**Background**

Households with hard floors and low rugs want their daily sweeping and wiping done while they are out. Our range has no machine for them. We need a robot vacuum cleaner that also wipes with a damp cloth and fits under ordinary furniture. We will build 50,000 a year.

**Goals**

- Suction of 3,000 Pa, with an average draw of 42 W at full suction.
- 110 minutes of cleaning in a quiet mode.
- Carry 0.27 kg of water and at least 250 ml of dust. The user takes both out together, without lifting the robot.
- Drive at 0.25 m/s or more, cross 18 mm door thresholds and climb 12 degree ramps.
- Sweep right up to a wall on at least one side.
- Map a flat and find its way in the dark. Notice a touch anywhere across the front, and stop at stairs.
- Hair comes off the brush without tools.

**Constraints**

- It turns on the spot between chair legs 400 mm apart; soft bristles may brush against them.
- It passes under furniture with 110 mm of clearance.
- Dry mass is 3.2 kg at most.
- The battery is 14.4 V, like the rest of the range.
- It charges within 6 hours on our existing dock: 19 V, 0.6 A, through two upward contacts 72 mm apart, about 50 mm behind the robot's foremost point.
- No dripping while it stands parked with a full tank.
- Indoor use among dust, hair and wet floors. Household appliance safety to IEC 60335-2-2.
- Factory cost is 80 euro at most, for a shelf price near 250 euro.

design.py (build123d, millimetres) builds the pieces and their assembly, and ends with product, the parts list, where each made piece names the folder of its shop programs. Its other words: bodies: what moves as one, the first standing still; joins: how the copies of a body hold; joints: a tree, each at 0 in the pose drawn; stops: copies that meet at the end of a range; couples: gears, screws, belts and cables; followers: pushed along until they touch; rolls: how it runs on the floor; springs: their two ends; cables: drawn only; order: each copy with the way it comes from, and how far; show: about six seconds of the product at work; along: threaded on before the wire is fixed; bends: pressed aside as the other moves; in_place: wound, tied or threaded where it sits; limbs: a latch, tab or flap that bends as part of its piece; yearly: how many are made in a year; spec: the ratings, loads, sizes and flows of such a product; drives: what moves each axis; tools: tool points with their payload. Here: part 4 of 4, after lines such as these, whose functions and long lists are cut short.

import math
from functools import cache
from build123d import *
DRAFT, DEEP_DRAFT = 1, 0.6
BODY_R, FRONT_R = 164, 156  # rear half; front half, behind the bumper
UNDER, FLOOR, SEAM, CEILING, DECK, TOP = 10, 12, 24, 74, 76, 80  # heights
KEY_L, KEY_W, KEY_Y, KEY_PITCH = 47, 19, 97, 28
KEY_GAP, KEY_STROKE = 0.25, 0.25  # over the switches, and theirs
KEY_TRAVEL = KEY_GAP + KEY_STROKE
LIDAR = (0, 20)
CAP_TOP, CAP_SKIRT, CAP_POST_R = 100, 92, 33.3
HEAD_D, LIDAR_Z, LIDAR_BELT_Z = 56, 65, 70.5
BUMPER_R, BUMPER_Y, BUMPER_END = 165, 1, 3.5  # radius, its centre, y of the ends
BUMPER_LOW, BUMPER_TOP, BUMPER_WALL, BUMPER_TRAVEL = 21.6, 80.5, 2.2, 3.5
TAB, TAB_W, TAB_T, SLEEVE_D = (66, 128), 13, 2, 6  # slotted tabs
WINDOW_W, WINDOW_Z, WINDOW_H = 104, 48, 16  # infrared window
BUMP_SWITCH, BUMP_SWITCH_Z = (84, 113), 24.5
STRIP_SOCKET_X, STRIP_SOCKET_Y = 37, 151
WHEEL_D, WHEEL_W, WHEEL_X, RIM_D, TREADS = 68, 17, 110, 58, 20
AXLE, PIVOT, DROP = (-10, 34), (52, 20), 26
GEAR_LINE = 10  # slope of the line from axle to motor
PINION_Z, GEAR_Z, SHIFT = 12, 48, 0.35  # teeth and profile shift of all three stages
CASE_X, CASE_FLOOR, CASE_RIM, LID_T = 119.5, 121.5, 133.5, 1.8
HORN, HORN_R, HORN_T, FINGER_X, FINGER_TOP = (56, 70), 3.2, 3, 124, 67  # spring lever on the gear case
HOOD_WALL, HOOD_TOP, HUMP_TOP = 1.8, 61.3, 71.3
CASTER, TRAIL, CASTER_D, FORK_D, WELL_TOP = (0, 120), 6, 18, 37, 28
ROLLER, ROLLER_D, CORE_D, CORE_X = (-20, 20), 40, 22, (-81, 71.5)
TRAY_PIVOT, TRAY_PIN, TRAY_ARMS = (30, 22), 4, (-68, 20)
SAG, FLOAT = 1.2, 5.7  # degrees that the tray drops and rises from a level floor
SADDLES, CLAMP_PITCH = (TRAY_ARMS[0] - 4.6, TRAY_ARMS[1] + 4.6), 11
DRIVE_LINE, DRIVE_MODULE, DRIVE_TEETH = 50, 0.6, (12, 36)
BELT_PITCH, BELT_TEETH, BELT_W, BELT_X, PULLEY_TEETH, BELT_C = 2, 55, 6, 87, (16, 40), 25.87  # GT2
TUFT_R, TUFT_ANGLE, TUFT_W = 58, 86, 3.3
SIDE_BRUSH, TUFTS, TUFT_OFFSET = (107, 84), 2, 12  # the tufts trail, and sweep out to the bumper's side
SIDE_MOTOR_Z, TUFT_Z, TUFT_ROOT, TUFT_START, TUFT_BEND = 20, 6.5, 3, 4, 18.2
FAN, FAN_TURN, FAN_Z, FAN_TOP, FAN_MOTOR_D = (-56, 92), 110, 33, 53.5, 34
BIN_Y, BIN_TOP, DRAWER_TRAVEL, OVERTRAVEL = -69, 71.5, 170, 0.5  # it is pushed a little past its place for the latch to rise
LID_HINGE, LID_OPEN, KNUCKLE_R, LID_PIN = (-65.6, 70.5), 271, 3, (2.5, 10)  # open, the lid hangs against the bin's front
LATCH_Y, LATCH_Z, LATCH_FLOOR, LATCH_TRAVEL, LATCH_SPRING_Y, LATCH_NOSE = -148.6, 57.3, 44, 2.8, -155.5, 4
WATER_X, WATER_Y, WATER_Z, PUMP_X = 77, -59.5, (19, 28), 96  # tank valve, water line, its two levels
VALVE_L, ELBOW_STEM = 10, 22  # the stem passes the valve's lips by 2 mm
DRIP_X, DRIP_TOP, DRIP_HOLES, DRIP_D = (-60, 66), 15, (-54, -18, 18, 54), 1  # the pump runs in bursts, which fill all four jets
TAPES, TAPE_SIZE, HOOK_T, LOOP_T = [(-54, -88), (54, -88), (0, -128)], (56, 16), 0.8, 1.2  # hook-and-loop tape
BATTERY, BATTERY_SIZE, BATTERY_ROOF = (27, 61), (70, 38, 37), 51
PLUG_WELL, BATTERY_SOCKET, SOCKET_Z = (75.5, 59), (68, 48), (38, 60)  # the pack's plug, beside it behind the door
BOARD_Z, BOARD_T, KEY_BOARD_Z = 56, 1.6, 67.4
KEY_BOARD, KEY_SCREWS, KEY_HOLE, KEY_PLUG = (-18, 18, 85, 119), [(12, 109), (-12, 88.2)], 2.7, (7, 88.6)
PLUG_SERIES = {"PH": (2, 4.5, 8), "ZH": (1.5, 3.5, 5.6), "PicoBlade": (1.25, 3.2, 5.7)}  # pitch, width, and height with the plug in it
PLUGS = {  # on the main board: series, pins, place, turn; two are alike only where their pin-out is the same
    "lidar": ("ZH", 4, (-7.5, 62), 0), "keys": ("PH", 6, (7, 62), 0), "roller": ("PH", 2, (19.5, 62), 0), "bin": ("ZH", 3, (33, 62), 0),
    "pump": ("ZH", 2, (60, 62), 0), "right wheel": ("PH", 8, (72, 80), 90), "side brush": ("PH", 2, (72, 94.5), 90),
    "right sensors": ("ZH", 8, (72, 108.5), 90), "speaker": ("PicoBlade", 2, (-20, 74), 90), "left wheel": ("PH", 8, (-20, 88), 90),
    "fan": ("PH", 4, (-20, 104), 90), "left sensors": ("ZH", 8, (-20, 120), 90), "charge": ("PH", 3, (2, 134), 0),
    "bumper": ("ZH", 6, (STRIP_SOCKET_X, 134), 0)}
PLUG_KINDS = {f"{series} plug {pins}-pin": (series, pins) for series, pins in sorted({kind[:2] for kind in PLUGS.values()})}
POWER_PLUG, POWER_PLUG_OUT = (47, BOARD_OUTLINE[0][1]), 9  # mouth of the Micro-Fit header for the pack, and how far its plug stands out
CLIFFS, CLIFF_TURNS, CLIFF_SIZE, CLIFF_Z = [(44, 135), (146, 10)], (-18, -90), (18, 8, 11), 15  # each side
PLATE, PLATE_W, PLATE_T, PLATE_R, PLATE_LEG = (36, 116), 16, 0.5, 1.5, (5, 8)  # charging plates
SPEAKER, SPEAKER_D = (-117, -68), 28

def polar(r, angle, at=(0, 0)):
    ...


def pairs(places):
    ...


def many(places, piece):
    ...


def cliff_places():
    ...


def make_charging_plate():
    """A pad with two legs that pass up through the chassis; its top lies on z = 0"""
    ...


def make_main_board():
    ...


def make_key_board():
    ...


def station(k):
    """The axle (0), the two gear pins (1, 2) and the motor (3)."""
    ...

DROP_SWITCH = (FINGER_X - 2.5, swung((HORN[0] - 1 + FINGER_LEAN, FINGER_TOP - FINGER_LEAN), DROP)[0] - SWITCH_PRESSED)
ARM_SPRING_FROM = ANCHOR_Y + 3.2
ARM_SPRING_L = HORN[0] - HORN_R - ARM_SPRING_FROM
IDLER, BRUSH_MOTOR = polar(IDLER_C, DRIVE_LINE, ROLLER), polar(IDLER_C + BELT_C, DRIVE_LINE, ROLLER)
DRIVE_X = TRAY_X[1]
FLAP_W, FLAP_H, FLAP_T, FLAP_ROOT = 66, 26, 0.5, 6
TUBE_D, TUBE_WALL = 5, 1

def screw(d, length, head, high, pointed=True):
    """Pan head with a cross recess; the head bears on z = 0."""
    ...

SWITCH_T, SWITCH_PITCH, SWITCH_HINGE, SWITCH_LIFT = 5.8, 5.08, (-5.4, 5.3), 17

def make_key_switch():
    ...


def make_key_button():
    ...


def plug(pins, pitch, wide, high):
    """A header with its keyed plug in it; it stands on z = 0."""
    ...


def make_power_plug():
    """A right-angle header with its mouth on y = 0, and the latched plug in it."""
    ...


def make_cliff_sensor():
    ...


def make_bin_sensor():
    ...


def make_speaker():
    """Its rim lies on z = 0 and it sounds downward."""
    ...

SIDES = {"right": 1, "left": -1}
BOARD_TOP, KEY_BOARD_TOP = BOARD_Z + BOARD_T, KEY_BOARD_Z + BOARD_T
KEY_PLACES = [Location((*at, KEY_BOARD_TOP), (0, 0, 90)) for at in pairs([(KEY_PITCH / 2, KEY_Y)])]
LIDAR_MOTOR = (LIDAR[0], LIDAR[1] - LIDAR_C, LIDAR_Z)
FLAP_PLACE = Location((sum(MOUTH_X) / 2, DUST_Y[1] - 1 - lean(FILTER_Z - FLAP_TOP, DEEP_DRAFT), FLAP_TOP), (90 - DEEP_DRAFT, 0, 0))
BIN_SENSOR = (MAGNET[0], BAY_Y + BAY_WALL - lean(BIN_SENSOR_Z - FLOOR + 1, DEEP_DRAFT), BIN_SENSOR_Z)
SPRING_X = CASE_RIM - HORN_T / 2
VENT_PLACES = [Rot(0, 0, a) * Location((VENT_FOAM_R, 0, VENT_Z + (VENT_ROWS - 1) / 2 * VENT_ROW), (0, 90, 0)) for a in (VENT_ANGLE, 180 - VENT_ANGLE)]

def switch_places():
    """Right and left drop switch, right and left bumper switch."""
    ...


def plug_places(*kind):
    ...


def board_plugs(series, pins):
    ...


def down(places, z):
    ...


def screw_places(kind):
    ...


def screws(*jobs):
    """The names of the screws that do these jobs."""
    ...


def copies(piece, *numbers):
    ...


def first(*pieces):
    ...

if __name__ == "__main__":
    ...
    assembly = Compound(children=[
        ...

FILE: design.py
        *many(down(pairs([PLATE]), UNDER), make_charging_plate()),  # Charging plate
        Pos(0, 0, BOARD_Z) * make_main_board(),  # Main board-1
        *board_plugs("PH", 2),  # PH plug 2-pin
        *board_plugs("PH", 3),  # PH plug 3-pin
        *board_plugs("PH", 4),  # PH plug 4-pin
        *board_plugs("PH", 6),  # PH plug 6-pin
        *board_plugs("PH", 8),  # PH plug 8-pin
        *board_plugs("ZH", 2),  # ZH plug 2-pin
        *board_plugs("ZH", 3),  # ZH plug 3-pin
        *board_plugs("ZH", 4),  # ZH plug 4-pin
        *board_plugs("ZH", 6),  # ZH plug 6-pin
        *board_plugs("ZH", 8),  # ZH plug 8-pin
        *board_plugs("PicoBlade", 2),  # PicoBlade plug 2-pin
        Pos(*POWER_PLUG, BOARD_TOP) * make_power_plug(),  # Power plug-1
        Pos(0, 0, KEY_BOARD_Z) * make_key_board(),  # Key board-1
        Pos(*KEY_PLUG, KEY_BOARD_TOP) * plug(6, 1, 5, 3),  # Key board plug-1
        *many(KEY_PLACES, make_key_switch()),  # Key switch
        *many(KEY_PLACES, make_key_button()),  # Key switch button
        *many(cliff_places(), make_cliff_sensor()),  # Cliff sensor
        Location(BIN_SENSOR, (DEEP_DRAFT, 0, 0)) * make_bin_sensor(),  # Bin sensor-1
        Pos(*SPEAKER, FLOOR + 1) * make_speaker(),  # Speaker-1
        *many(screw_places("Long screw"), screw(2.9, 13, 5.5, 2.4)),  # Long screw
        *many(screw_places("Screw"), screw(2.9, 9.5, 5.5, 2.4)),  # Screw
        *many(screw_places("Small screw"), screw(2.2, 6.5, 4.2, 1.8)),  # Small screw
        *many(screw_places("Motor screw"), screw(2.5, 5, 5, 2.1, False)),  # Motor screw
        *many(screw_places("Gear motor screw"), screw(3, 5, 5.6, 2.4, False)),  # Gear motor screw
    ])


# ---------------------------------------------------------------- the product

X, Y, Z = [1, 0, 0], [0, 1, 0], [0, 0, 1]
ABOVE, BELOW, RIGHT, LEFT, AHEAD, BEHIND = Z, [0, 0, -1], X, [-1, 0, 0], Y, [0, -1, 0]
MATT, GLOSS, BLACK, GREY, WHITE = "#2b2b2c plastic", "#0a0a0b plastic", "#1c1c1d plastic", "#55575a plastic", "#e8e6df plastic"


def made(material, finish, *names, **more):
    return {name: {"folder": name.lower().replace(" ", "_"), "material": material, "finish": finish, **more} for name in names}


def unit(title, parts):
    """A bought unit; parts: name -> material, finish, grams and anything more."""
    return {name: {"bought": title, "material": p[0], "finish": p[1], "grams": p[2], **(p[3] if len(p) > 3 else {})} for name, p in parts.items()}


def tapped(d, pitch, places, z0, z1):
    return {"threads": [{"male": False, "d": d, "pitch": pitch, "from": [*at, z0], "to": [*at, z1]} for at in places]}


PIECES = {
    **made("ABS", MATT, "Top cover", "Upper frame"),
    **made("ABS", BLACK, "Chassis", "Battery door", "Right wheel cover", "Left wheel cover", "Wheel hub", "Brush tray", "Drive case", "Drive cover",
           "Roller core", "Roller plug", "Duct", "Duct lid", "Exhaust duct", "Exhaust lid", "Drip bar"),
    **made("ABS", "#38383a plastic", "Turret cap"),
    **made("ABS", GREY, "Brush guard", "Filter frame", "Mop plate"),
    **made("ABS", "#303236 plastic", "Bin", "Tank lid"),
    **made("ABS", "clear", "Dust lid"),
    **made("PC-ABS", "#101011 plastic", "Bumper"),
    **made("PC", GLOSS, "Panel", "Bumper window"),
    **made("PC", "#2c2c2e plastic", "Key pad"),
    **made("PC", "white plastic", "Light pipe"),
    **made("PA6-GF30", BLACK, "Right gear case", "Left gear case", "Right gear lid", "Left gear lid"),
    **made("acetal (POM)", WHITE, "First gear", "Output gear", "Idler pulley", "Motor pulley", "Bumper sleeve", "Pivot clamp"),
    **made("acetal (POM)", GREY, "Caster fork", "Roller cap", "Latch"),
    **made("PA6", WHITE, "Motor pinion", "Second gear", "Roller gear", "Caster roller"),
    **made("TPE", "black rubber", "Tyre"),
    **made("PP", BLACK, "Side brush hub"),
    **made("rubber EPDM", "grey rubber", "Roller blade", "Floor lip", "Inlet flap", "Bin seal"),
    **made("silicone", "grey rubber", "Throat", "Fan mount", "Tank plug"),
    **made("silicone", "clear", "Suction tube", "Feed tube", tube=TUBE_D),
    **made("foam", "dark grey foam", "Fan gasket", "Outlet gasket", "Duct gasket", "Throat gasket", "Exhaust filter foam", "Filter foam", "Battery pad"),
    **made("felt", "grey felt", "Felt washer"),
    **made("fabric", "grey fabric", "Mop cloth"),
    **made("aluminium 5052-H32", "#4a4a4c anodised aluminium", "Cap disc"),
    **made("brass C260", "nickel", "Charging plate"),
    **made("stainless spring steel 301", "stainless steel", "Bumper spring", flexible=True),
    **made("spring steel", "steel", "Arm spring"),
    **made("stainless steel 304", "stainless steel", "Latch spring"),
    **made("cold-heading steel C10C", "zinc steel", "Axle", "Caster stem"),
    **made("FR4", "green", "Main board", "Key board"),
    **unit("brushed DC motor 370, 12 V, 6000 rpm, 5 W, with Hall encoder and flatted shaft", {
        "Wheel motor": ("steel", "zinc steel", 51, tapped(2.5, 0.45, [(0, -8.5), (0, 8.5)], 0, -3.5)), "Wheel motor shaft": ("steel", "steel", 3),
        "Wheel encoder": ("FR4", "green", 2)}),
    **unit("RS-385 roller motor, brushed, 12 V 14 W, 9500 rpm, flatted shaft",
           {"Brush motor": ("steel", "zinc steel", 75, tapped(2.5, 0.45, [(0, -8), (0, 8)], 0, -3.5)), "Brush motor shaft": ("steel", "steel", 1.6)}),
    **unit("spur gear motor 25 mm, 12 V, 170 rpm, 35:1, 0.04 N m, flatted shaft with a groove", {
        "Side brush motor": ("steel", "zinc steel", 62, tapped(3, 0.5, [(-8.5, 0), (8.5, 0)], 0, 4)),
        "Side brush shaft": ("steel", "steel", 1.5)}),
    **unit("brushless suction fan motor 14.4 V 24 W, 27000 rpm, 3000 Pa, with driver and speed output",
           {"Fan": ("PA6-GF30", "black plastic", 95), "Fan impeller": ("PA6-GF30", "grey plastic", 15)}),
    **unit("360 degree triangulation lidar with its motor, 5 V 2 W, 300 rpm", {
        "Lidar base": ("ABS", "black plastic", 38), "Lidar head": ("ABS", "black plastic", 26), "Lidar optics": ("FR4", "dark grey plastic", 28),
        "Lidar bearing inner": ("steel", "steel", 6), "Lidar bearing outer": ("steel", "steel", 12), "Lidar motor": ("steel", "zinc steel", 22),
        "Lidar motor pulley": ("acetal (POM)", "white plastic", 1), "Lidar belt": ("rubber", "black rubber", 0.4, {"flexible": True})}),
    **unit("lithium-ion battery pack 4 x 18650, 14.4 V 3000 mAh, with protection board and thermistor", {"Battery": ("PVC", "blue plastic", 200)}),
    **unit("diaphragm water pump 5 V 1 W", {"Pump": ("ABS", "white plastic", 16)}),
    **unit("snap-action lever switch D2F-L, 3 A",
           {"Microswitch": ("pbt", "black plastic", 0.5), "Microswitch lever": ("stainless steel 301", "stainless steel", 0.1)}),
    **unit("tactile switch 6 x 6 x 5, surface mount, 1.6 N",
           {"Key switch": ("pa6", "black plastic", 0.25), "Key switch button": ("pom", "grey plastic", 0.03)}),
    **unit("infrared cliff sensor 3.3 V", {"Cliff sensor": ("PC", "#301818 plastic", 2)}),
    **unit("infrared obstacle and dock sensor strip 3.3 V", {"Infrared sensor strip": ("FR4", "green", 5)}),
    **unit("infrared wall sensor 3.3 V", {"Wall sensor": ("PC", GLOSS, 2)}),
    **unit("omnipolar Hall switch 3.3 V, 2 mT, three-wire, open drain", {"Bin sensor": ("ABS", "black plastic", 0.6)}),
    **unit("voice prompt speaker, mylar cone 28 mm, 8 ohm 0.5 W", {"Speaker": ("zinc steel", "zinc steel", 5.5)}),
    **unit("timing belt round-tooth 2 mm, 6 wide, endless, 110 long, 55 teeth", {"Brush belt": ("rubber", "black rubber", 0.8, {"flexible": True})}),
    **unit("flanged sintered bush 5 x 9 x 8, flange 13 x 2", {"Axle bush": ("sintered bronze", "bronze", 3.2)}),
    **unit("nylon strip brush 148 long, with barbed feet", {"Bristle strip": ("PA6", "grey plastic", 2, {"flexible": True})}),
    **unit("nylon bristle tuft 3 x 55", {"Bristle tuft": ("PA6", "#202020 plastic", 0.3, {"flexible": True})}),
    **unit("hook-and-loop tape 56 x 16, hook side self-adhesive", {"Hook tape": ("PA6", BLACK, 0.4), "Loop tape": ("fabric", "grey fabric", 0.3)}),
    **unit("pleated HEPA filter 112 x 37 x 8", {"Pleated filter": ("paper", "white", 6.5)}),
    **unit("nylon filter mesh 112 x 37", {"Filter mesh": ("PA6", "white plastic", 0.5, {"flexible": True})}),
    **unit("push-open cross-slit grommet valve for an 8 mm hole and a 4 mm stem", {"Tank valve": ("silicone", "grey rubber", 0.6)}),
    **unit("spring check valve for 3 mm hose, opens at 7 kPa", {"Check valve": ("PP", "white plastic", 0.6)}),
    **unit("ground steel shaft 4 x 61, length +-0.1", {"Arm pin": ("steel", "steel", 6)}),
    **unit("round wire snap ring 0.5 for a 5 mm caster stem", {"Caster clip": ("spring steel", "steel", 0.03, {"flexible": True})}),
    **unit("grooved pin 2.5 x 10, round head, steel, ISO 8746", {"Lid pin": ("mild steel", "zinc steel", 0.5)}),
    **unit("steel pin 3 x 35, knurled at one end", {"Caster axle": ("steel", "steel", 1.9)}),
    **unit("Micro-Fit 3.0 panel connector, 2 x 3 pins, 5 A each, with plug", {"Battery plug": ("PA6", BLACK, 2)}),
    **unit("Micro-Fit 3.0 right-angle header, 2 x 3 pins, 5 A each, with plug", {"Power plug": ("PA6", BLACK, 2)}),
    **unit("hose elbow 3 mm with 4 x 22 stem", {"Water elbow": ("ABS", "white plastic", 0.6)}),
    **unit("JST SH connector, 6 pins, with plug", {"Key board plug": ("PA6", WHITE, 0.2)}),
    **{name: {"bought": f"{'Molex' if series == 'PicoBlade' else 'JST'} {series} connector, {n} pins, with plug", "material": "PA6", "finish": WHITE,
              "grams": (0.15 if series == "PH" else 0.07) * n} for name, (series, n) in PLUG_KINDS.items()},
    **{name: {"bought": size} for name, size in {
        "Long screw": "TAPPING 2.9x13", "Screw": "TAPPING 2.9x9.5", "Small screw": "TAPPING 2.2x6.5", "Motor screw": "ISO7045 M2.5x5",
        "Gear motor screw": "ISO7045 M3x5",
        "Gear pin": "ISO2338 2x16", "Idler pin": "ISO2338 3x18", "Magnet": "MAGNET 8x4",
        "Drive bearing inner": "BEARING 6801", "Drive bearing outer": "BEARING 6801", "Cap bearing inner": "BEARING 685",
        "Cap bearing outer": "BEARING 685"}.items()}}

PLUG_COPIES = [f"{name}-{k + 1}" for name, kind in PLUG_KINDS.items() for k in range(len(plug_places(*kind)))] + ["Power plug-1"]
TUFT_COPIES, TAPE_NUMBERS = copies("Bristle tuft", *range(1, TUFTS + 1)), range(1, len(TAPES) + 1)
LIDAR_COPIES = first("Lidar base", "Lidar head", "Lidar optics", "Lidar bearing inner", "Lidar bearing outer", "Lidar motor", "Lidar motor pulley",
                     "Lidar belt")


def put(names, way=None, travel=40):
    names = [names] if isinstance(names, str) else names
    return {"put": names, "from": way, "travel": travel} if way else {"put": names}


def hinge(name, on, at, axis, moves=None, **more):
    return {"name": name, "type": "hinge", "on": on, "moves": moves or name, "at": list(at), "axis": axis, **more}


def slide(name, on, at, axis, travel, start=0, **more):
    return {"name": name, "type": "slide", "on": on, "moves": name, "at": list(at), "axis": axis, "range": [start, travel], **more}


def wheel_module(name, side):
    """The bodies, joints, joins, gearing and order of one wheel module."""
    k, out, inward = (3 - side) // 2, [side, 0, 0], [-side, 0, 0]
    case, lid, hood = (f"{name.title()} {part}-1" for part in ("gear case", "gear lid", "wheel cover"))
    motor, shaft, encoder, pinion, gear_1, gear_2, gear_3, bush, axle, hub, tyre, arm_pin, spring, switch, lever = (f"{piece}-{k}" for piece in (
        "Wheel motor", "Wheel motor shaft", "Wheel encoder", "Motor pinion", "First gear", "Second gear", "Output gear", "Axle bush", "Axle",
        "Wheel hub", "Tyre", "Arm pin",
        "Arm spring", "Microswitch", "Microswitch lever"))
    pins, arm = copies("Gear pin", 2 * k - 1, 2 * k), f"{name} arm"
    train = [f"{name} {body}" for body in ("wheel", "second gear", "first gear", "rotor")]
    meshes = [gear_3, gear_2, gear_1, pinion]
    return {
        "bodies": {arm: [case, lid, motor, encoder, bush, *pins, *screws(f"{name} gear lid", f"{name} motor")],
                   **dict(zip(train, ([axle, hub, tyre, gear_3], [gear_2], [gear_1], [shaft, pinion]))), f"{name} drop lever": [lever]},
        "joints": [hinge(arm, "frame", (side * WHEEL_X, *PIVOT), X, range=[0, DROP], lifted=True, holds_by="load"),
                   *(hinge(body, arm, (side * (CASE_FLOOR if n else WHEEL_X), *station(n)), LEFT) for n, body in enumerate(train))],
        "joins": [[bush, case, "press"], *([p, case, "press"] for p in pins), [pinion, shaft, "press"], [gear_3, axle, "press"], [hub, axle, "press"],
                  [tyre, hub, "press"], [switch, hood, "glue"]],
        "couples": [{"follows": train[n + 1], "drive": train[n], "ratio": -GEAR_Z / PINION_Z, "between": [meshes[n + 1], meshes[n]]}
                    for n in range(3)],
        "stops": [{"joint": arm, "at": at, "between": [case, hood]} for at in (0, DROP)],
        "followers": [{"joint": f"{name} drop lever", "between": [lever, case], "toward": -1}],
        "springs": [{"copy": spring, "from": ["frame", [side * SPRING_X, ARM_SPRING_FROM, HORN[1]]],
                     "to": [arm, [side * SPRING_X, ARM_SPRING_FROM + ARM_SPRING_L, HORN[1]]]}],
        "drives": [{"joint": train[0], "by": [motor, shaft], "rated": 0.16, "peak": 0.5, "speed": 480}],
        "order": [{"group": train[0], "steps": [put(hub), put(tyre, inward), put(axle, inward)]},
                  {"group": arm, "steps": [put(case), put(bush, inward), put(pins, out), put([motor, shaft, encoder], inward),
                                           put(screws(f"{name} motor"), out), put(pinion, out),
                                           put(gear_1, out), put(f"@{train[0]}", inward), put(gear_3, out), put(gear_2, out), put(lid, out),
                                           put(screws(f"{name} gear lid"), out), put(arm_pin, out, 70)]},
                  put(f"@{arm}", ABOVE, 90), put(hood, ABOVE, 70), put([switch, lever], ABOVE), put(spring, ABOVE)]}


MODULE = [wheel_module(name, side) for name, side in SIDES.items()]


def of_modules(key):
    return [item for module in MODULE for item in module[key]]


def lever_hinge(name, place):
    return hinge(name, "frame", (place * Pos(*SWITCH_HINGE, SWITCH_T / 2)).position, list(Plane(place).z_dir * -1), range=[0, SWITCH_LIFT + 1])


def lead(colour, d, *corners, start="frame", end="frame"):
    """A cable along straight runs, with a round bend at each corner."""
    corners, through = [Vector(*c) for c in corners], []
    ways = [(b - a).normalized() for a, b in zip(corners, corners[1:])]
    through.append((corners[0], ways[0]))
    for corner, a, b in zip(corners[1:], ways, ways[1:]):
        back = 3.3 * d * math.tan(math.radians(a.get_angle(b)) / 2)
        through += [(corner - a * back, a), (corner + b * back, b)]
    through.append((corners[-1], ways[-1]))
    bodies = [start] + [start if start == end else "frame"] * (len(through) - 2) + [end]
    return {"d": d, "finish": f"{colour} plastic",
            "through": [[body, [round(v, 2) for v in p], [round(v, 3) for v in w]] for body, (p, w) in zip(bodies, through)]}


def loom(cores, *corners, d=0.9, colours=("red", "black", "yellow", "white", "green", "blue"), **ends):
    """A round bundle of cores along one way."""
    corners, leads = [Vector(*c) for c in corners], []
    ways = [(b - a).normalized() for a, b in zip(corners, corners[1:])]
    for k, colour in enumerate(colours[:cores]):
        aside = Plane((0, 0, 0), z_dir=ways[0]).from_local_coords(polar(d / 2 / math.sin(math.pi / cores), 360 * k / cores))
        way = [corners[0] + aside]
        for corner, a, b in zip(corners[1:], ways, ways[1:]):
            mitre = aside.dot(b) / (1 + a.dot(b))
            way.append(corner + aside - a * mitre)
            aside -= (a + b) * mitre
        leads.append(lead(colour, d, *way, corners[-1] + aside, **ends))
    return leads


def rising(name, along=0, high=72.3):
    """The first two corners of a lead that leaves a plug of the main board."""
    series, _, at, turn = PLUGS[name]
    return [(*polar(along, turn, at), z) for z in (BOARD_TOP + PLUG_SERIES[series][2], high)]


def harness():
    level, cliff_top, power = 72.3, CLIFF_Z + CLIFF_SIZE[2] + 2, dict(d=1.3, colours=("red", "red", "white", "black", "black"))
    (fx, fy), (sx, sy), (px, py), (hx, hy) = *CLIFFS, BATTERY_SOCKET, POWER_PLUG
    tab_y, tab_z, strip_x = BUMP_SWITCH[1] - 2.4, BUMP_SWITCH_Z + 3.5, STRIP_SOCKET_X
    near, far = (polar(9.14, DRIVE_LINE + a, BRUSH_MOTOR) for a in (0, 180))
    socket, leg = polar(10, GEAR_LINE + 154, station(3)), (PLATE[1] + PLATE_W / 2 - PLATE_T / 2, UNDER + PLATE_LEG[1] - PLATE_T)
    round_hood = lambda side: [(side * x, y, level) for x, y in ((96, 96.5), (113, 96), (135, 66), (sx, 34), (sx, sy))] + [(side * sx, sy, cliff_top)]
    leads = [
        *loom(5, (hx, hy - POWER_PLUG_OUT, BOARD_TOP + 3.7), (hx, 33, BOARD_TOP + 3.7), (66, 31, 71), (px, py, 71), (px, py, SOCKET_Z[1]), **power),
        *loom(5, (BATTERY[0] + BATTERY_SIZE[0] / 2, 56.5, 44), (73, 56.5, 44), (73, 56.5, 16), (px - 2, py - 2, 16), (px - 2, py - 2, SOCKET_Z[0]), **power),
        lead("red", 1.2, *rising("roller", 1, 70.5), (20.5, 53.6, 70.5), (20.5, 53.6, near[1]), (20.5, *near), (DRIVE_X - 42.8, *near), end="tray"),
        lead("black", 1.2, *rising("roller", -1, 70.5), (18.5, 53.6, 70.5), (18.5, 53.6, 55), (18.5, 30, 55), (18.5, *far), (DRIVE_X - 42.8, *far),
             end="tray"),
        # The leads of lidar, keys and bumper lie in loops of 160 mm and more, so that they are plugged in with the top or the bumper held off
        *loom(4, *rising("lidar", 0, 71), (-7.5, 54.5, 71), (-14, 54.5, 56), (-22, 40, 56), (-22, 8, 56), (10, 8, 56), (10, 50, 56), (2, 50, 61),
              (-7.5, 50, 61), (-7.5, LIDAR[1] + 24, 61)),
        *loom(6, *rising("keys", 0, 70.5), *((x, y, 70.5) for x, y in ((7, 69), (60, 69), (60, 122), (26, 122), (26, 78), (KEY_PLUG[0], 78),
                                                                       (KEY_PLUG[0], KEY_PLUG[1] - 2.5))), d=0.8),
        *loom(6, *rising("bumper", 0, 71), (strip_x, 142, 71), (strip_x, 142, 52.5), (44, 128, 51), (44, 88, 51), (30, 88, 46), (30, 128, 46),
              (strip_x, 140, WINDOW_Z), (strip_x, STRIP_SOCKET_Y, WINDOW_Z), d=0.8, end="bumper"),
        *loom(3, *rising("bin"), (38, 50, level), (38, BIN_SENSOR[1] + 1.5, level), (38, BIN_SENSOR[1] + 1.5, BIN_SENSOR[2]),
              (BIN_SENSOR[0] - 11, BIN_SENSOR[1] + 1.5, BIN_SENSOR[2]), d=0.8),
        *loom(2, *rising("speaker"), (-70, 60, level), (-70, -47, level), (-92, -52, level), (SPEAKER[0] + 9, -78, level), (SPEAKER[0] + 9, -78, 26),
              (SPEAKER[0] + 9, SPEAKER[1], 26), (SPEAKER[0] + 9, SPEAKER[1], FLOOR + 4.8)),
        *loom(4, *rising("fan", 0, 71.5), (-27, 113, 71.5), (-27, 113, 18.5), (-27, FAN[1], 18.5), (FAN[0] + 14, FAN[1], 18.5), d=1.2),
        *loom(3, *((*polar(160.4, a, (0, BUMPER_Y)), WINDOW_Z) for a in (72.6, 66, 59, 52, 45, 38, 31, 24, 18, 14.25)), d=0.8, start="bumper",
              end="bumper"),
        *loom(3, *rising("right sensors", -3.8), *round_hood(1)),
        *loom(3, *rising("right sensors", 3.8, 71), (72, 127, 71), (72, 127, 38), (fx, fy, 38), (fx, fy, cliff_top)),
        *loom(3, *rising("left sensors", -3.8), *round_hood(-1)),
        *loom(3, *rising("left sensors", 3.8, 71), (-fx, fy, 71), (-fx, fy, cliff_top))]
    for colour, side in (("red", 1), ("black", -1)):
        x, y, tab_x = 52 - side, WATER_Y - 3 * side, BUMP_SWITCH[0] - SWITCH_PITCH * (1 - side) / 2
        leads += [lead(colour, 0.9, *rising("pump", -0.75 * side, 69.9), (x, 50, 69.9), (x, WATER_Y + 4 - side, 69.9), (110, WATER_Y + 4 - side, 69.9),
                       (131, y, 69.9), (131, y, WATER_Z[1] - 2), (PUMP_X + 30, y, WATER_Z[1] - 2)),
                  lead(colour, 1.2, *rising("side brush", side, 70), (SIDE_BRUSH[0], SIDE_BRUSH[1] + 8 * side, 70),
                       (SIDE_BRUSH[0], SIDE_BRUSH[1] + 8 * side, SIDE_MOTOR_Z + 40)),
                  lead(colour, 1.3, *rising("charge", 2 * side, 70.5), (2 + 2 * side, 144, 70.5), (2 + 2 * side, 144, 40), (side * PLATE[0], leg[0], 40),
                       (side * PLATE[0], *leg)),
                  lead(colour, 0.9, *rising("right sensors", 0.75 * side, 70.5), (tab_x, tab_y, 70.5), (tab_x, tab_y, tab_z)),
                  lead(colour, 0.9, *rising("left sensors", 0.75 * side), (-tab_x - 12, tab_y + 6, level), (-tab_x, tab_y, tab_z))]
    for name, side in SIDES.items():
        leads += loom(6, *rising(f"{name} wheel", -2), (side * 85, 60, level), (side * 85, 32, level), (side * 85, 32, 58), (side * 85, *socket),
                      end=f"{name} arm")
        for k, colour in enumerate(("red", "black")):
            tab = (side * (DROP_SWITCH[0] - (1 - k) * SWITCH_PITCH), DROP_SWITCH[1] - 3.5)
            leads.append(lead(colour, 0.9, *rising(f"{name} wheel", 5 + 2 * k), (side * (92 + 2 * k), 66, level), (*tab, level), (*tab, HOOD_TOP + 3.5)))
    return leads


product = {
    "name": "Lidar robot vacuum and mop",
    "yearly": 50000,
    "pieces": PIECES,
    "bodies": {
        "frame": ["Chassis-1"],
        **{body: names for module in MODULE for body, names in module["bodies"].items()},
        "caster": first("Caster fork", "Caster stem", "Caster clip", "Caster axle"),
        "caster roller": first("Caster roller"),
        "tray": first("Brush tray", "Drive case", "Drive cover", "Brush motor", "Brush belt", "Idler pin", "Drive bearing outer", "Cap bearing outer",
                      "Roller cap", "Brush guard", "Floor lip")
        + screws("drive case", "drive cover", "brush motor"),
        "roller": first("Roller core", "Roller plug", "Felt washer", "Roller gear", "Drive bearing inner",
                        "Cap bearing inner") + copies("Roller blade", 1, 2) + copies("Bristle strip", 1, 2),
        "idler": first("Idler pulley"),
        "brush rotor": first("Brush motor shaft", "Motor pulley"),
        "side brush": first("Side brush shaft", "Side brush hub") + TUFT_COPIES,
        "fan": first("Fan impeller"),
        "lidar": first("Lidar head", "Lidar optics", "Lidar bearing outer"),
        "lidar rotor": first("Lidar motor pulley"),
        "bumper": first("Bumper", "Bumper window", "Infrared sensor strip", "Wall sensor"),
        "right bumper lever": ["Microswitch lever-3"], "left bumper lever": ["Microswitch lever-4"],
        "keys": first("Key pad"), "power button": ["Key switch button-1"], "home button": ["Key switch button-2"],
        "drawer": first("Bin", "Tank lid", "Tank plug", "Tank valve", "Filter frame", "Filter mesh", "Filter foam", "Pleated filter", "Magnet",
                        "Inlet flap", "Latch spring") + ["Bin seal-2"],
        "dust lid": first("Dust lid", "Bin seal") + copies("Lid pin", 1, 2),
        "latch": first("Latch")},
    # The three welds are ultrasonic: each lid is drawn as moulded, on its energy director, and sinks by that ridge's height
    # The cloth pulls off its hook-and-loop tape for washing
    "joins": [
        *of_modules("joins"),

        *([f"{a}-1", f"{b}-1", how] for a, b, how in (
            ("Panel", "Top cover", "glue"), ("Light pipe", "Panel", "glue"), ("Cap disc", "Turret cap", "glue"), ("Bumper window", "Bumper", "glue"),
            ("Infrared sensor strip", "Bumper window", "glue"), ("Wall sensor", "Bumper", "glue"), ("Caster stem", "Caster fork", "press"),
            ("Caster axle", "Caster fork", "press"),
            ("Motor pulley", "Brush motor shaft", "press"), ("Idler pin", "Drive case", "press"), ("Drive bearing outer", "Drive case", "press"),
            ("Roller gear", "Drive bearing inner", "press"), ("Roller plug", "Roller core", "glue"), ("Roller plug", "Cap bearing inner", "press"),
            ("Cap bearing outer", "Roller cap", "press"), ("Brush guard", "Brush tray", "snap"), ("Floor lip", "Brush guard", "glue"),
            ("Throat", "Chassis", "press"), ("Throat gasket", "Chassis", "glue"), ("Battery plug", "Chassis", "snap"),
            ("Bin seal", "Dust lid", "glue"),
            ("Fan mount", "Chassis", "press"), ("Fan", "Fan mount", "press"), ("Fan gasket", "Duct", "glue"),
            ("Duct lid", "Duct", "weld"),
            ("Duct gasket", "Duct", "glue"), ("Tank lid", "Bin", "weld"), ("Tank plug", "Tank lid", "press"), ("Tank valve", "Bin", "press"),
            ("Pleated filter", "Filter frame", "press"), ("Magnet", "Filter frame", "glue"), ("Inlet flap", "Bin", "glue"),
            ("Water elbow", "Chassis", "glue"),
            ("Suction tube", "Pump", "press"), ("Suction tube", "Water elbow", "press"), ("Feed tube", "Check valve", "press"),
            ("Feed tube", "Drip bar", "press"), ("Outlet gasket", "Exhaust duct", "glue"), ("Exhaust filter foam", "Upper frame", "glue"),
            ("Caster clip", "Caster stem", "snap"),
            ("Side brush hub", "Side brush shaft", "snap"),
            ("Drip bar", "Chassis", "weld"), ("Mop plate", "Chassis", "snap"), ("Battery pad", "Battery door", "glue"),
            ("Key board plug", "Key board", "solder"), ("Bin sensor", "Chassis", "glue"), ("Speaker", "Chassis", "glue"))),
        *(["Feed tube-2", name, "press"] for name in first("Check valve", "Pump")),
        *([f"Hook tape-{k}", "Mop plate-1", "glue"] for k in TAPE_NUMBERS), *([f"Loop tape-{k}", "Mop cloth-1", "sew"] for k in TAPE_NUMBERS),
        *([name, "Roller core-1", "snap"] for name in copies("Roller blade", 1, 2) + copies("Bristle strip", 1, 2)),
        *([name, "Side brush hub-1", "overmould"] for name in TUFT_COPIES),
        *([name, "Chassis-1", "glue"] for name in copies("Cliff sensor", 1, 2, 3, 4) + copies("Charging plate", 1, 2) + copies("Microswitch", 3, 4)),
        ["Exhaust filter foam-2", "Exhaust duct-1", "glue"],
        *([name, "Dust lid-1", "press"] for name in copies("Lid pin", 1, 2)),
        ["Bin seal-2", "Filter frame-1", "glue"], ["Bin seal-2", "Bin-1", "press"],  # the filter frame pulls out by its grip
        *([name, "Main board-1", "solder"] for name in PLUG_COPIES),
        *([name, "Key board-1", "solder"] for name in copies("Key switch", 1, 2))],
    "joints": [
        *of_modules("joints"),
        *(lever_hinge(name, place) for name, place in zip(("right drop lever", "left drop lever", "right bumper lever", "left bumper lever"),
                                                          switch_places())),
        hinge("caster", "frame", (*CASTER, WELL_TOP), Z),
        hinge("caster roller", "caster", (0, CASTER[1] - TRAIL, CASTER_D / 2), LEFT),
        hinge("tray", "frame", (sum(SADDLES) / 2, *TRAY_PIVOT), LEFT, range=[-SAG, FLOAT], lifted=True, holds_by="load"),  # the floor carries it
        hinge("roller", "tray", (0, *ROLLER), X),
        hinge("idler", "tray", (BELT_X, *IDLER), X),
        hinge("brush rotor", "tray", (DRIVE_X, *BRUSH_MOTOR), X),
        hinge("side brush", "frame", (*SIDE_BRUSH, SIDE_MOTOR_Z), Z),
        hinge("fan", "frame", (*FAN, FAN_Z), Z),
        hinge("lidar", "frame", (*LIDAR, LIDAR_BELT_Z), Z),
        hinge("lidar rotor", "frame", LIDAR_MOTOR, Z),
        slide("bumper", "frame", (0, TAB[1], BUMPER_LOW), BEHIND, BUMPER_TRAVEL),  # a hit from the side swings it about the far sleeve
        slide("keys", "frame", (0, KEY_Y, TOP), BELOW, KEY_TRAVEL),  # pressed at one end it rocks, and works that switch alone
        *(slide(name, "frame", (side * KEY_PITCH / 2, KEY_Y, KEY_BOARD_TOP + 5), BELOW, KEY_STROKE)
          for name, side in (("power button", 1), ("home button", -1))),
        slide("drawer", "frame", (0, BIN_Y, FLOOR), BEHIND, DRAWER_TRAVEL, -OVERTRAVEL, comes_out=True, after={"latch": LATCH_TRAVEL},
              holds_by=["Latch-1", "Upper frame-1"]),
        slide("latch", "drawer", (0, LATCH_SPRING_Y, LATCH_Z), BELOW, LATCH_TRAVEL),
        hinge("dust lid", "drawer", (0, *LID_HINGE), LEFT, range=[0, LID_OPEN], after={"latch": LATCH_TRAVEL, "drawer": DRAWER_TRAVEL},
              holds_by=first("Bin seal", "Bin"))],
    # Suction opens the flap, and it springs shut when the fan stops
    "limbs": [{"name": "inlet flap", "of": "Inlet flap-1", "box": [[-FLAP_W, -FLAP_H - 1, -1], [FLAP_W, -FLAP_ROOT, 2]],
               "at": list((FLAP_PLACE * Pos(0, -FLAP_ROOT, 0)).position), "axis": LEFT, "range": [0, 60]}],
    "stops": [
        *of_modules("stops"),
        {"joint": "tray", "at": -SAG, "between": first("Brush tray", "Chassis")},
        {"joint": "tray", "at": FLOAT, "between": first("Brush tray", "Upper frame")},
        *({"joint": "bumper", "at": at, "between": first("Bumper", "Bumper sleeve")} for at in (0, BUMPER_TRAVEL)),
        {"joint": "keys", "at": 0, "between": first("Key pad", "Panel")},
        {"joint": "keys", "at": KEY_TRAVEL, "between": first("Key pad", "Upper frame")},
        {"joint": "drawer", "at": -OVERTRAVEL, "between": first("Bin", "Chassis")},
        {"joint": "latch", "at": 0, "between": first("Latch", "Tank lid")}, {"joint": "latch", "at": LATCH_TRAVEL, "between": first("Latch", "Bin")},
        *({"joint": "dust lid", "at": at, "between": first("Dust lid", "Bin")} for at in (0, LID_OPEN))],
    "couples": [
        *of_modules("couples"),
        {"follows": "idler", "drive": "roller", "ratio": -DRIVE_TEETH[1] / DRIVE_TEETH[0], "between": first("Idler pulley", "Roller gear")},
        {"follows": "brush rotor", "drive": "idler", "between": first("Motor pulley", "Idler pulley"), "belt": "Brush belt-1"},
        {"follows": "lidar rotor", "drive": "lidar", "between": first("Lidar motor pulley", "Lidar head"), "belt": "Lidar belt-1"}],
    "followers": [
        *of_modules("followers"),
        *({"joint": f"{name} bumper lever", "between": [f"Microswitch lever-{k}", "Bumper-1"], "toward": -1}
          for name, k in (("right", 3), ("left", 4))),
        *({"joint": f"{name} button", "between": [f"Key switch button-{k}", "Key pad-1"], "toward": -1} for name, k in (("power", 1), ("home", 2)))],
    "bends": [first("Bumper spring", "Bumper"), first("Throat", "Brush tray"), first("Throat gasket", "Bin"), first("Duct gasket", "Bin"),
              first("Duct gasket", "Dust lid")],
    "springs": [*of_modules("springs"), {"copy": "Latch spring-1", "from": ["drawer", [0, LATCH_SPRING_Y, LATCH_FLOOR]],
                                         "to": ["latch", [0, LATCH_SPRING_Y, LATCH_Z]]}],
    "rolls": {"along": Y, "wheels": [["right wheel", "Tyre-1"], ["left wheel", "Tyre-2"], ["caster roller", "Caster roller-1"]]},
    "drives": [
        *of_modules("drives"),
        {"joint": "roller", "by": first("Brush motor", "Brush motor shaft"), "rated": 0.05, "peak": 0.14, "speed": 6600},
        {"joint": "side brush", "by": first("Side brush motor", "Side brush shaft"), "rated": 0.04, "peak": 0.12, "speed": 1020},
        {"joint": "fan", "by": first("Fan", "Fan impeller"), "rated": 0.006, "peak": 0.015, "speed": 162000},
        {"joint": "lidar", "by": first("Lidar motor", "Lidar motor pulley"), "rated": 0.0025, "peak": 0.01, "speed": 1800}],
    "tools": [{"on": "Bin-1", "at": [15, -131, 44], "payload_kg": 0.29}],  # a full tank
    # Rails: the pack, 14.4 V, 1.4 A on average and 5.5 A at most, on two 5 A contacts a pole, through the 7 A fuse F1 and the main switch Q5 to VBAT;
    # 5 V, 2 A from converter U2, fed by VBAT or by the dock; 3.3 V, 0.5 A from regulator U3.
    # On and off: the power key turns Q5 on, and U1 holds it on through Q6; let go, Q5 cuts every load off the pack, which then loses under 0.1 mA.
    # Charging: 19 V, 0.6 A from the plates through diode D5, which keeps them dead off the dock, to charger U4, which needs neither U1 nor the pack:
    # 85 mA into a flat pack, then 0.57 A through shunt R16, then 16.8 V until the current has fallen; it stops if the pack's thermistor is hot or cold.
    # Wheel motors: bridges U5 and U6, limited to 0.6 A, which is 0.5 N m at the wheel; their encoders and drop switches go to processor U1;
    # plugs "right wheel" and "left wheel".
    # Roller motor (2 A, shunt R12), side brush motor (0.3 A, shunt R22) and pump: low-side switches Q1, Q2 and Q3; plugs "roller", "side brush" and "pump".
    # Fan: VBAT, 1.7 A through fuse F2, with speed command and speed output, plug "fan". Lidar: 5 V, data and motor command, plug "lidar".
    # Speaker: amplifier U9, plug "speaker". Hall switch: 3.3 V, signal and ground, plug "bin". Keys and lamps: plug "keys".
    # Cliff sensors and bumper switches: plugs "right sensors" and "left sensors"; sensor strip and wall sensor: plug "bumper".
    # Plugs that fit each other's header have one pin-out: the two wheels, the two sensor looms, and the two brush motors.
    # There is no stop button: a key, a cliff, a dropped wheel, a stall, or a blow on the turret that accelerometer U7 feels makes U1 cut all drivers.
    "cables": harness(),
    "order": [
        put("Chassis-1"),
        put(copies("Cliff sensor", 1, 2, 3, 4) + first("Speaker", "Drip bar"), ABOVE, 70),
        put(copies("Charging plate", 1, 2), BELOW),
        *(put([f"Microswitch-{k}", f"Microswitch lever-{k}"], ABOVE) for k in (3, 4)),
        {"put": first("Water elbow"), "path": [[0, ELBOW_STEM - 5, 0], [0, 0, 70]]},
        put("Battery plug-1", BELOW, 60),
        {"put": first("Bin sensor"), "path": [[0, 4, 0], [0, 0, 30]]},
        put(first("Feed tube", "Suction tube"), RIGHT, 12), put("Check valve-1", RIGHT, 12), put("Feed tube-2", RIGHT, 12),
        {"put": first("Pump"), "path": [[5.5, 0, 0], [0, 0, 70]]}, put(screws("pump"), ABOVE, 70),
        {"group": "caster", "steps": [put("Caster fork-1"), put("Caster stem-1", BELOW), put("Caster roller-1", BELOW),
                                      put("Caster axle-1", RIGHT, 45), put("Caster clip-1", ABOVE, 12)]},
        put("@caster", BELOW),
        {"group": "roller", "steps": [put("Roller core-1"), put("Roller blade-1", BEHIND), put("Roller blade-2", AHEAD),
                                      put("Bristle strip-1", ABOVE), put("Bristle strip-2", BELOW),
                                      put("Roller plug-1", LEFT), put("Felt washer-1", LEFT),
                                      put(first("Cap bearing inner", "Cap bearing outer"), LEFT), put("Roller cap-1", LEFT)]},
        {"group": "brush drive", "steps": [put("Drive case-1"), put(first("Drive bearing inner", "Drive bearing outer"), RIGHT),
                                           put("Idler pin-1", RIGHT), put("Roller gear-1", RIGHT),
                                           put(first("Brush motor", "Brush motor shaft"), LEFT), put(screws("brush motor"), RIGHT),
                                           put("Idler pulley-1", RIGHT), put("Motor pulley-1", RIGHT),
                                           {"put": first("Brush belt"), "in_place": "wound"}]},
        {"group": "guard", "steps": [put("Brush guard-1"), put("Floor lip-1", BELOW)]},
        {"group": "brush module", "steps": [put("Brush tray-1"), put("@roller", BELOW), put("@brush drive", RIGHT, 60),
                                            put(screws("drive case"), RIGHT), put("Drive cover-1", RIGHT),
                                            put(screws("drive cover"), RIGHT), put("@guard", BELOW)]},
        put("@brush module", ABOVE, 80), put(copies("Pivot clamp", 1, 2), ABOVE), put(screws("pivot clamps"), ABOVE), put("Throat-1", BEHIND, 110),
        put("Throat gasket-1", BEHIND, 110),
        *of_modules("order"), put(screws("wheel covers"), ABOVE, 60),
        put(first("Side brush motor", "Side brush shaft"), ABOVE), put(screws("side motor"), BELOW),
        put("Fan mount-1", ABOVE),
        put(first("Fan", "Fan impeller"), ABOVE, 60),
        {"group": "exhaust", "steps": [put("Exhaust duct-1"), put("Exhaust lid-1", ABOVE), put("Outlet gasket-1", [*polar(1, FAN_TURN), 0]),
                                       put("Exhaust filter foam-2", LEFT)]},
        put("@exhaust", ABOVE, 60), put(screws("exhaust"), ABOVE, 60),
        {"group": "duct", "steps": [put("Duct-1"), put("Duct lid-1", ABOVE), put("Fan gasket-1", BELOW), put("Duct gasket-1", BEHIND)]},
        put("@duct", ABOVE), put(screws("duct"), ABOVE),
        {"group": "main board", "steps": [put("Main board-1"), put(PLUG_COPIES, ABOVE)]},
        put("@main board", ABOVE), put("Bumper spring-1", ABOVE, 60), put(screws("main board", "bumper spring"), ABOVE, 60),
        {"group": "filter", "steps": [put("Filter frame-1"), put(first("Magnet", "Filter mesh") + ["Bin seal-2"], ABOVE), put("Filter foam-1", ABOVE),
                                      put("Pleated filter-1", ABOVE)]},
        {"group": "dust lid", "steps": [put("Dust lid-1"), put("Bin seal-1", BELOW)]},
        {"group": "drawer", "steps": [put("Bin-1"), put("Tank valve-1", AHEAD), {"put": first("Inlet flap"), "path": [[0, -10, 0], [0, 0, 60]]},
                                      put("@filter", ABOVE), put("Latch spring-1", ABOVE),
                                      put("Latch-1", ABOVE), put("Tank lid-1", ABOVE), put("Tank plug-1", ABOVE), put("@dust lid", ABOVE),
                                      put("Lid pin-1", LEFT), put("Lid pin-2", RIGHT)]},
        put("@drawer", BEHIND, 110),
        {"group": "key board", "steps": [put("Key board-1"), put("Key board plug-1", ABOVE),
                                         *(put([f"Key switch-{k}", f"Key switch button-{k}"], ABOVE) for k in (1, 2))]},
        {"group": "panel", "steps": [put("Panel-1"), put("Light pipe-1", BELOW)]},
        {"group": "top", "steps": [put("Upper frame-1"), put("Exhaust filter foam-1", LEFT),
                                   put("Top cover-1", ABOVE), put(screws("top cover"), BELOW, 60), put("@key board", BELOW, 60),
                                   put(screws("key board"), BELOW, 60),
                                   put("Key pad-1", ABOVE), put("@panel", ABOVE), put("Turret cap-1", ABOVE), put(screws("turret cap"), BELOW, 60),
                                   put("Cap disc-1", ABOVE),
                                   put(LIDAR_COPIES, BELOW, 80), put(screws("lidar"), BELOW, 60)]},
        put("@top", ABOVE, 70), put(screws("shell"), BELOW, 80),
        {"group": "bumper", "steps": [put("Bumper-1"), put("Bumper window-1", BEHIND), put("Infrared sensor strip-1", BEHIND),
                                      put("Wall sensor-1", LEFT)]},
        put("@bumper", AHEAD, 170), put(copies("Bumper sleeve", 1, 2), BELOW), put(screws("bumper"), BELOW),
        put("Battery-1", BELOW, 60),
        {"group": "door", "steps": [put("Battery door-1"), put("Battery pad-1", ABOVE)]},
        put("@door", BELOW), put(screws("door"), BELOW),
        {"group": "side brush", "steps": [put("Side brush hub-1"),
                                          *(put(name, [*polar(1, TUFT_ANGLE + 360 * k / TUFTS), 0], 15) for k, name in enumerate(TUFT_COPIES))]},
        put("@side brush", BELOW),
        {"group": "mop", "steps": [put("Mop plate-1"), *(put([f"Hook tape-{k}", f"Loop tape-{k}"], BELOW) for k in TAPE_NUMBERS),
                                   put("Mop cloth-1", BELOW)]},
        put("@mop", BELOW)],
    "show": [
        {"move": {"keys": KEY_TRAVEL}, "seconds": 0.2}, {"move": {"keys": 0}, "seconds": 0.2},
        {"move": {"roll": 300, "side brush": 1080, "roller": -1800, "fan": 3600, "lidar": 1440}, "seconds": 2, "steady": True},
        {"move": {"bumper": BUMPER_TRAVEL}, "seconds": 0.2},
        {"move": {"bumper": 0, "caster": 180, "roll": 150, "side brush": 1800, "roller": -2880, "fan": 5760, "lidar": 2160}, "seconds": 1.2,
         "steady": True},
        {"move": {"latch": LATCH_TRAVEL}, "seconds": 0.3}, {"move": {"drawer": DRAWER_TRAVEL}, "seconds": 1},
        {"move": {"dust lid": 140}, "seconds": 0.6},
        {"move": {"right arm": DROP, "left arm": DROP}, "seconds": 0.6}],
    "spec": {
        "size": [2 * BUMPER_R, BODY_R + BUMPER_R + BUMPER_Y, CAP_TOP], "grams": 2800,
        "volts": 14.4, "watts": 42, "run_hours": 1.83,  # 42 W at full suction; 110 minutes in the quiet mode, at 20 W: fan 8, brushes 5, wheels 3, the rest 4
        "flows": [{"of": "air", "bar": 0.03, "in": [0, ROLLER[0] - 17, 30],
                   "out": list((VENT_PLACES[1] * Pos(0, 0, -4)).position), "open": {"inlet flap": 60}},
                  {"of": "water", "bar": 0.1, "in": [WATER_X, -110, 30], "out": [DRIP_HOLES[1], WATER_Y, FLOOR - 1]}]},
}
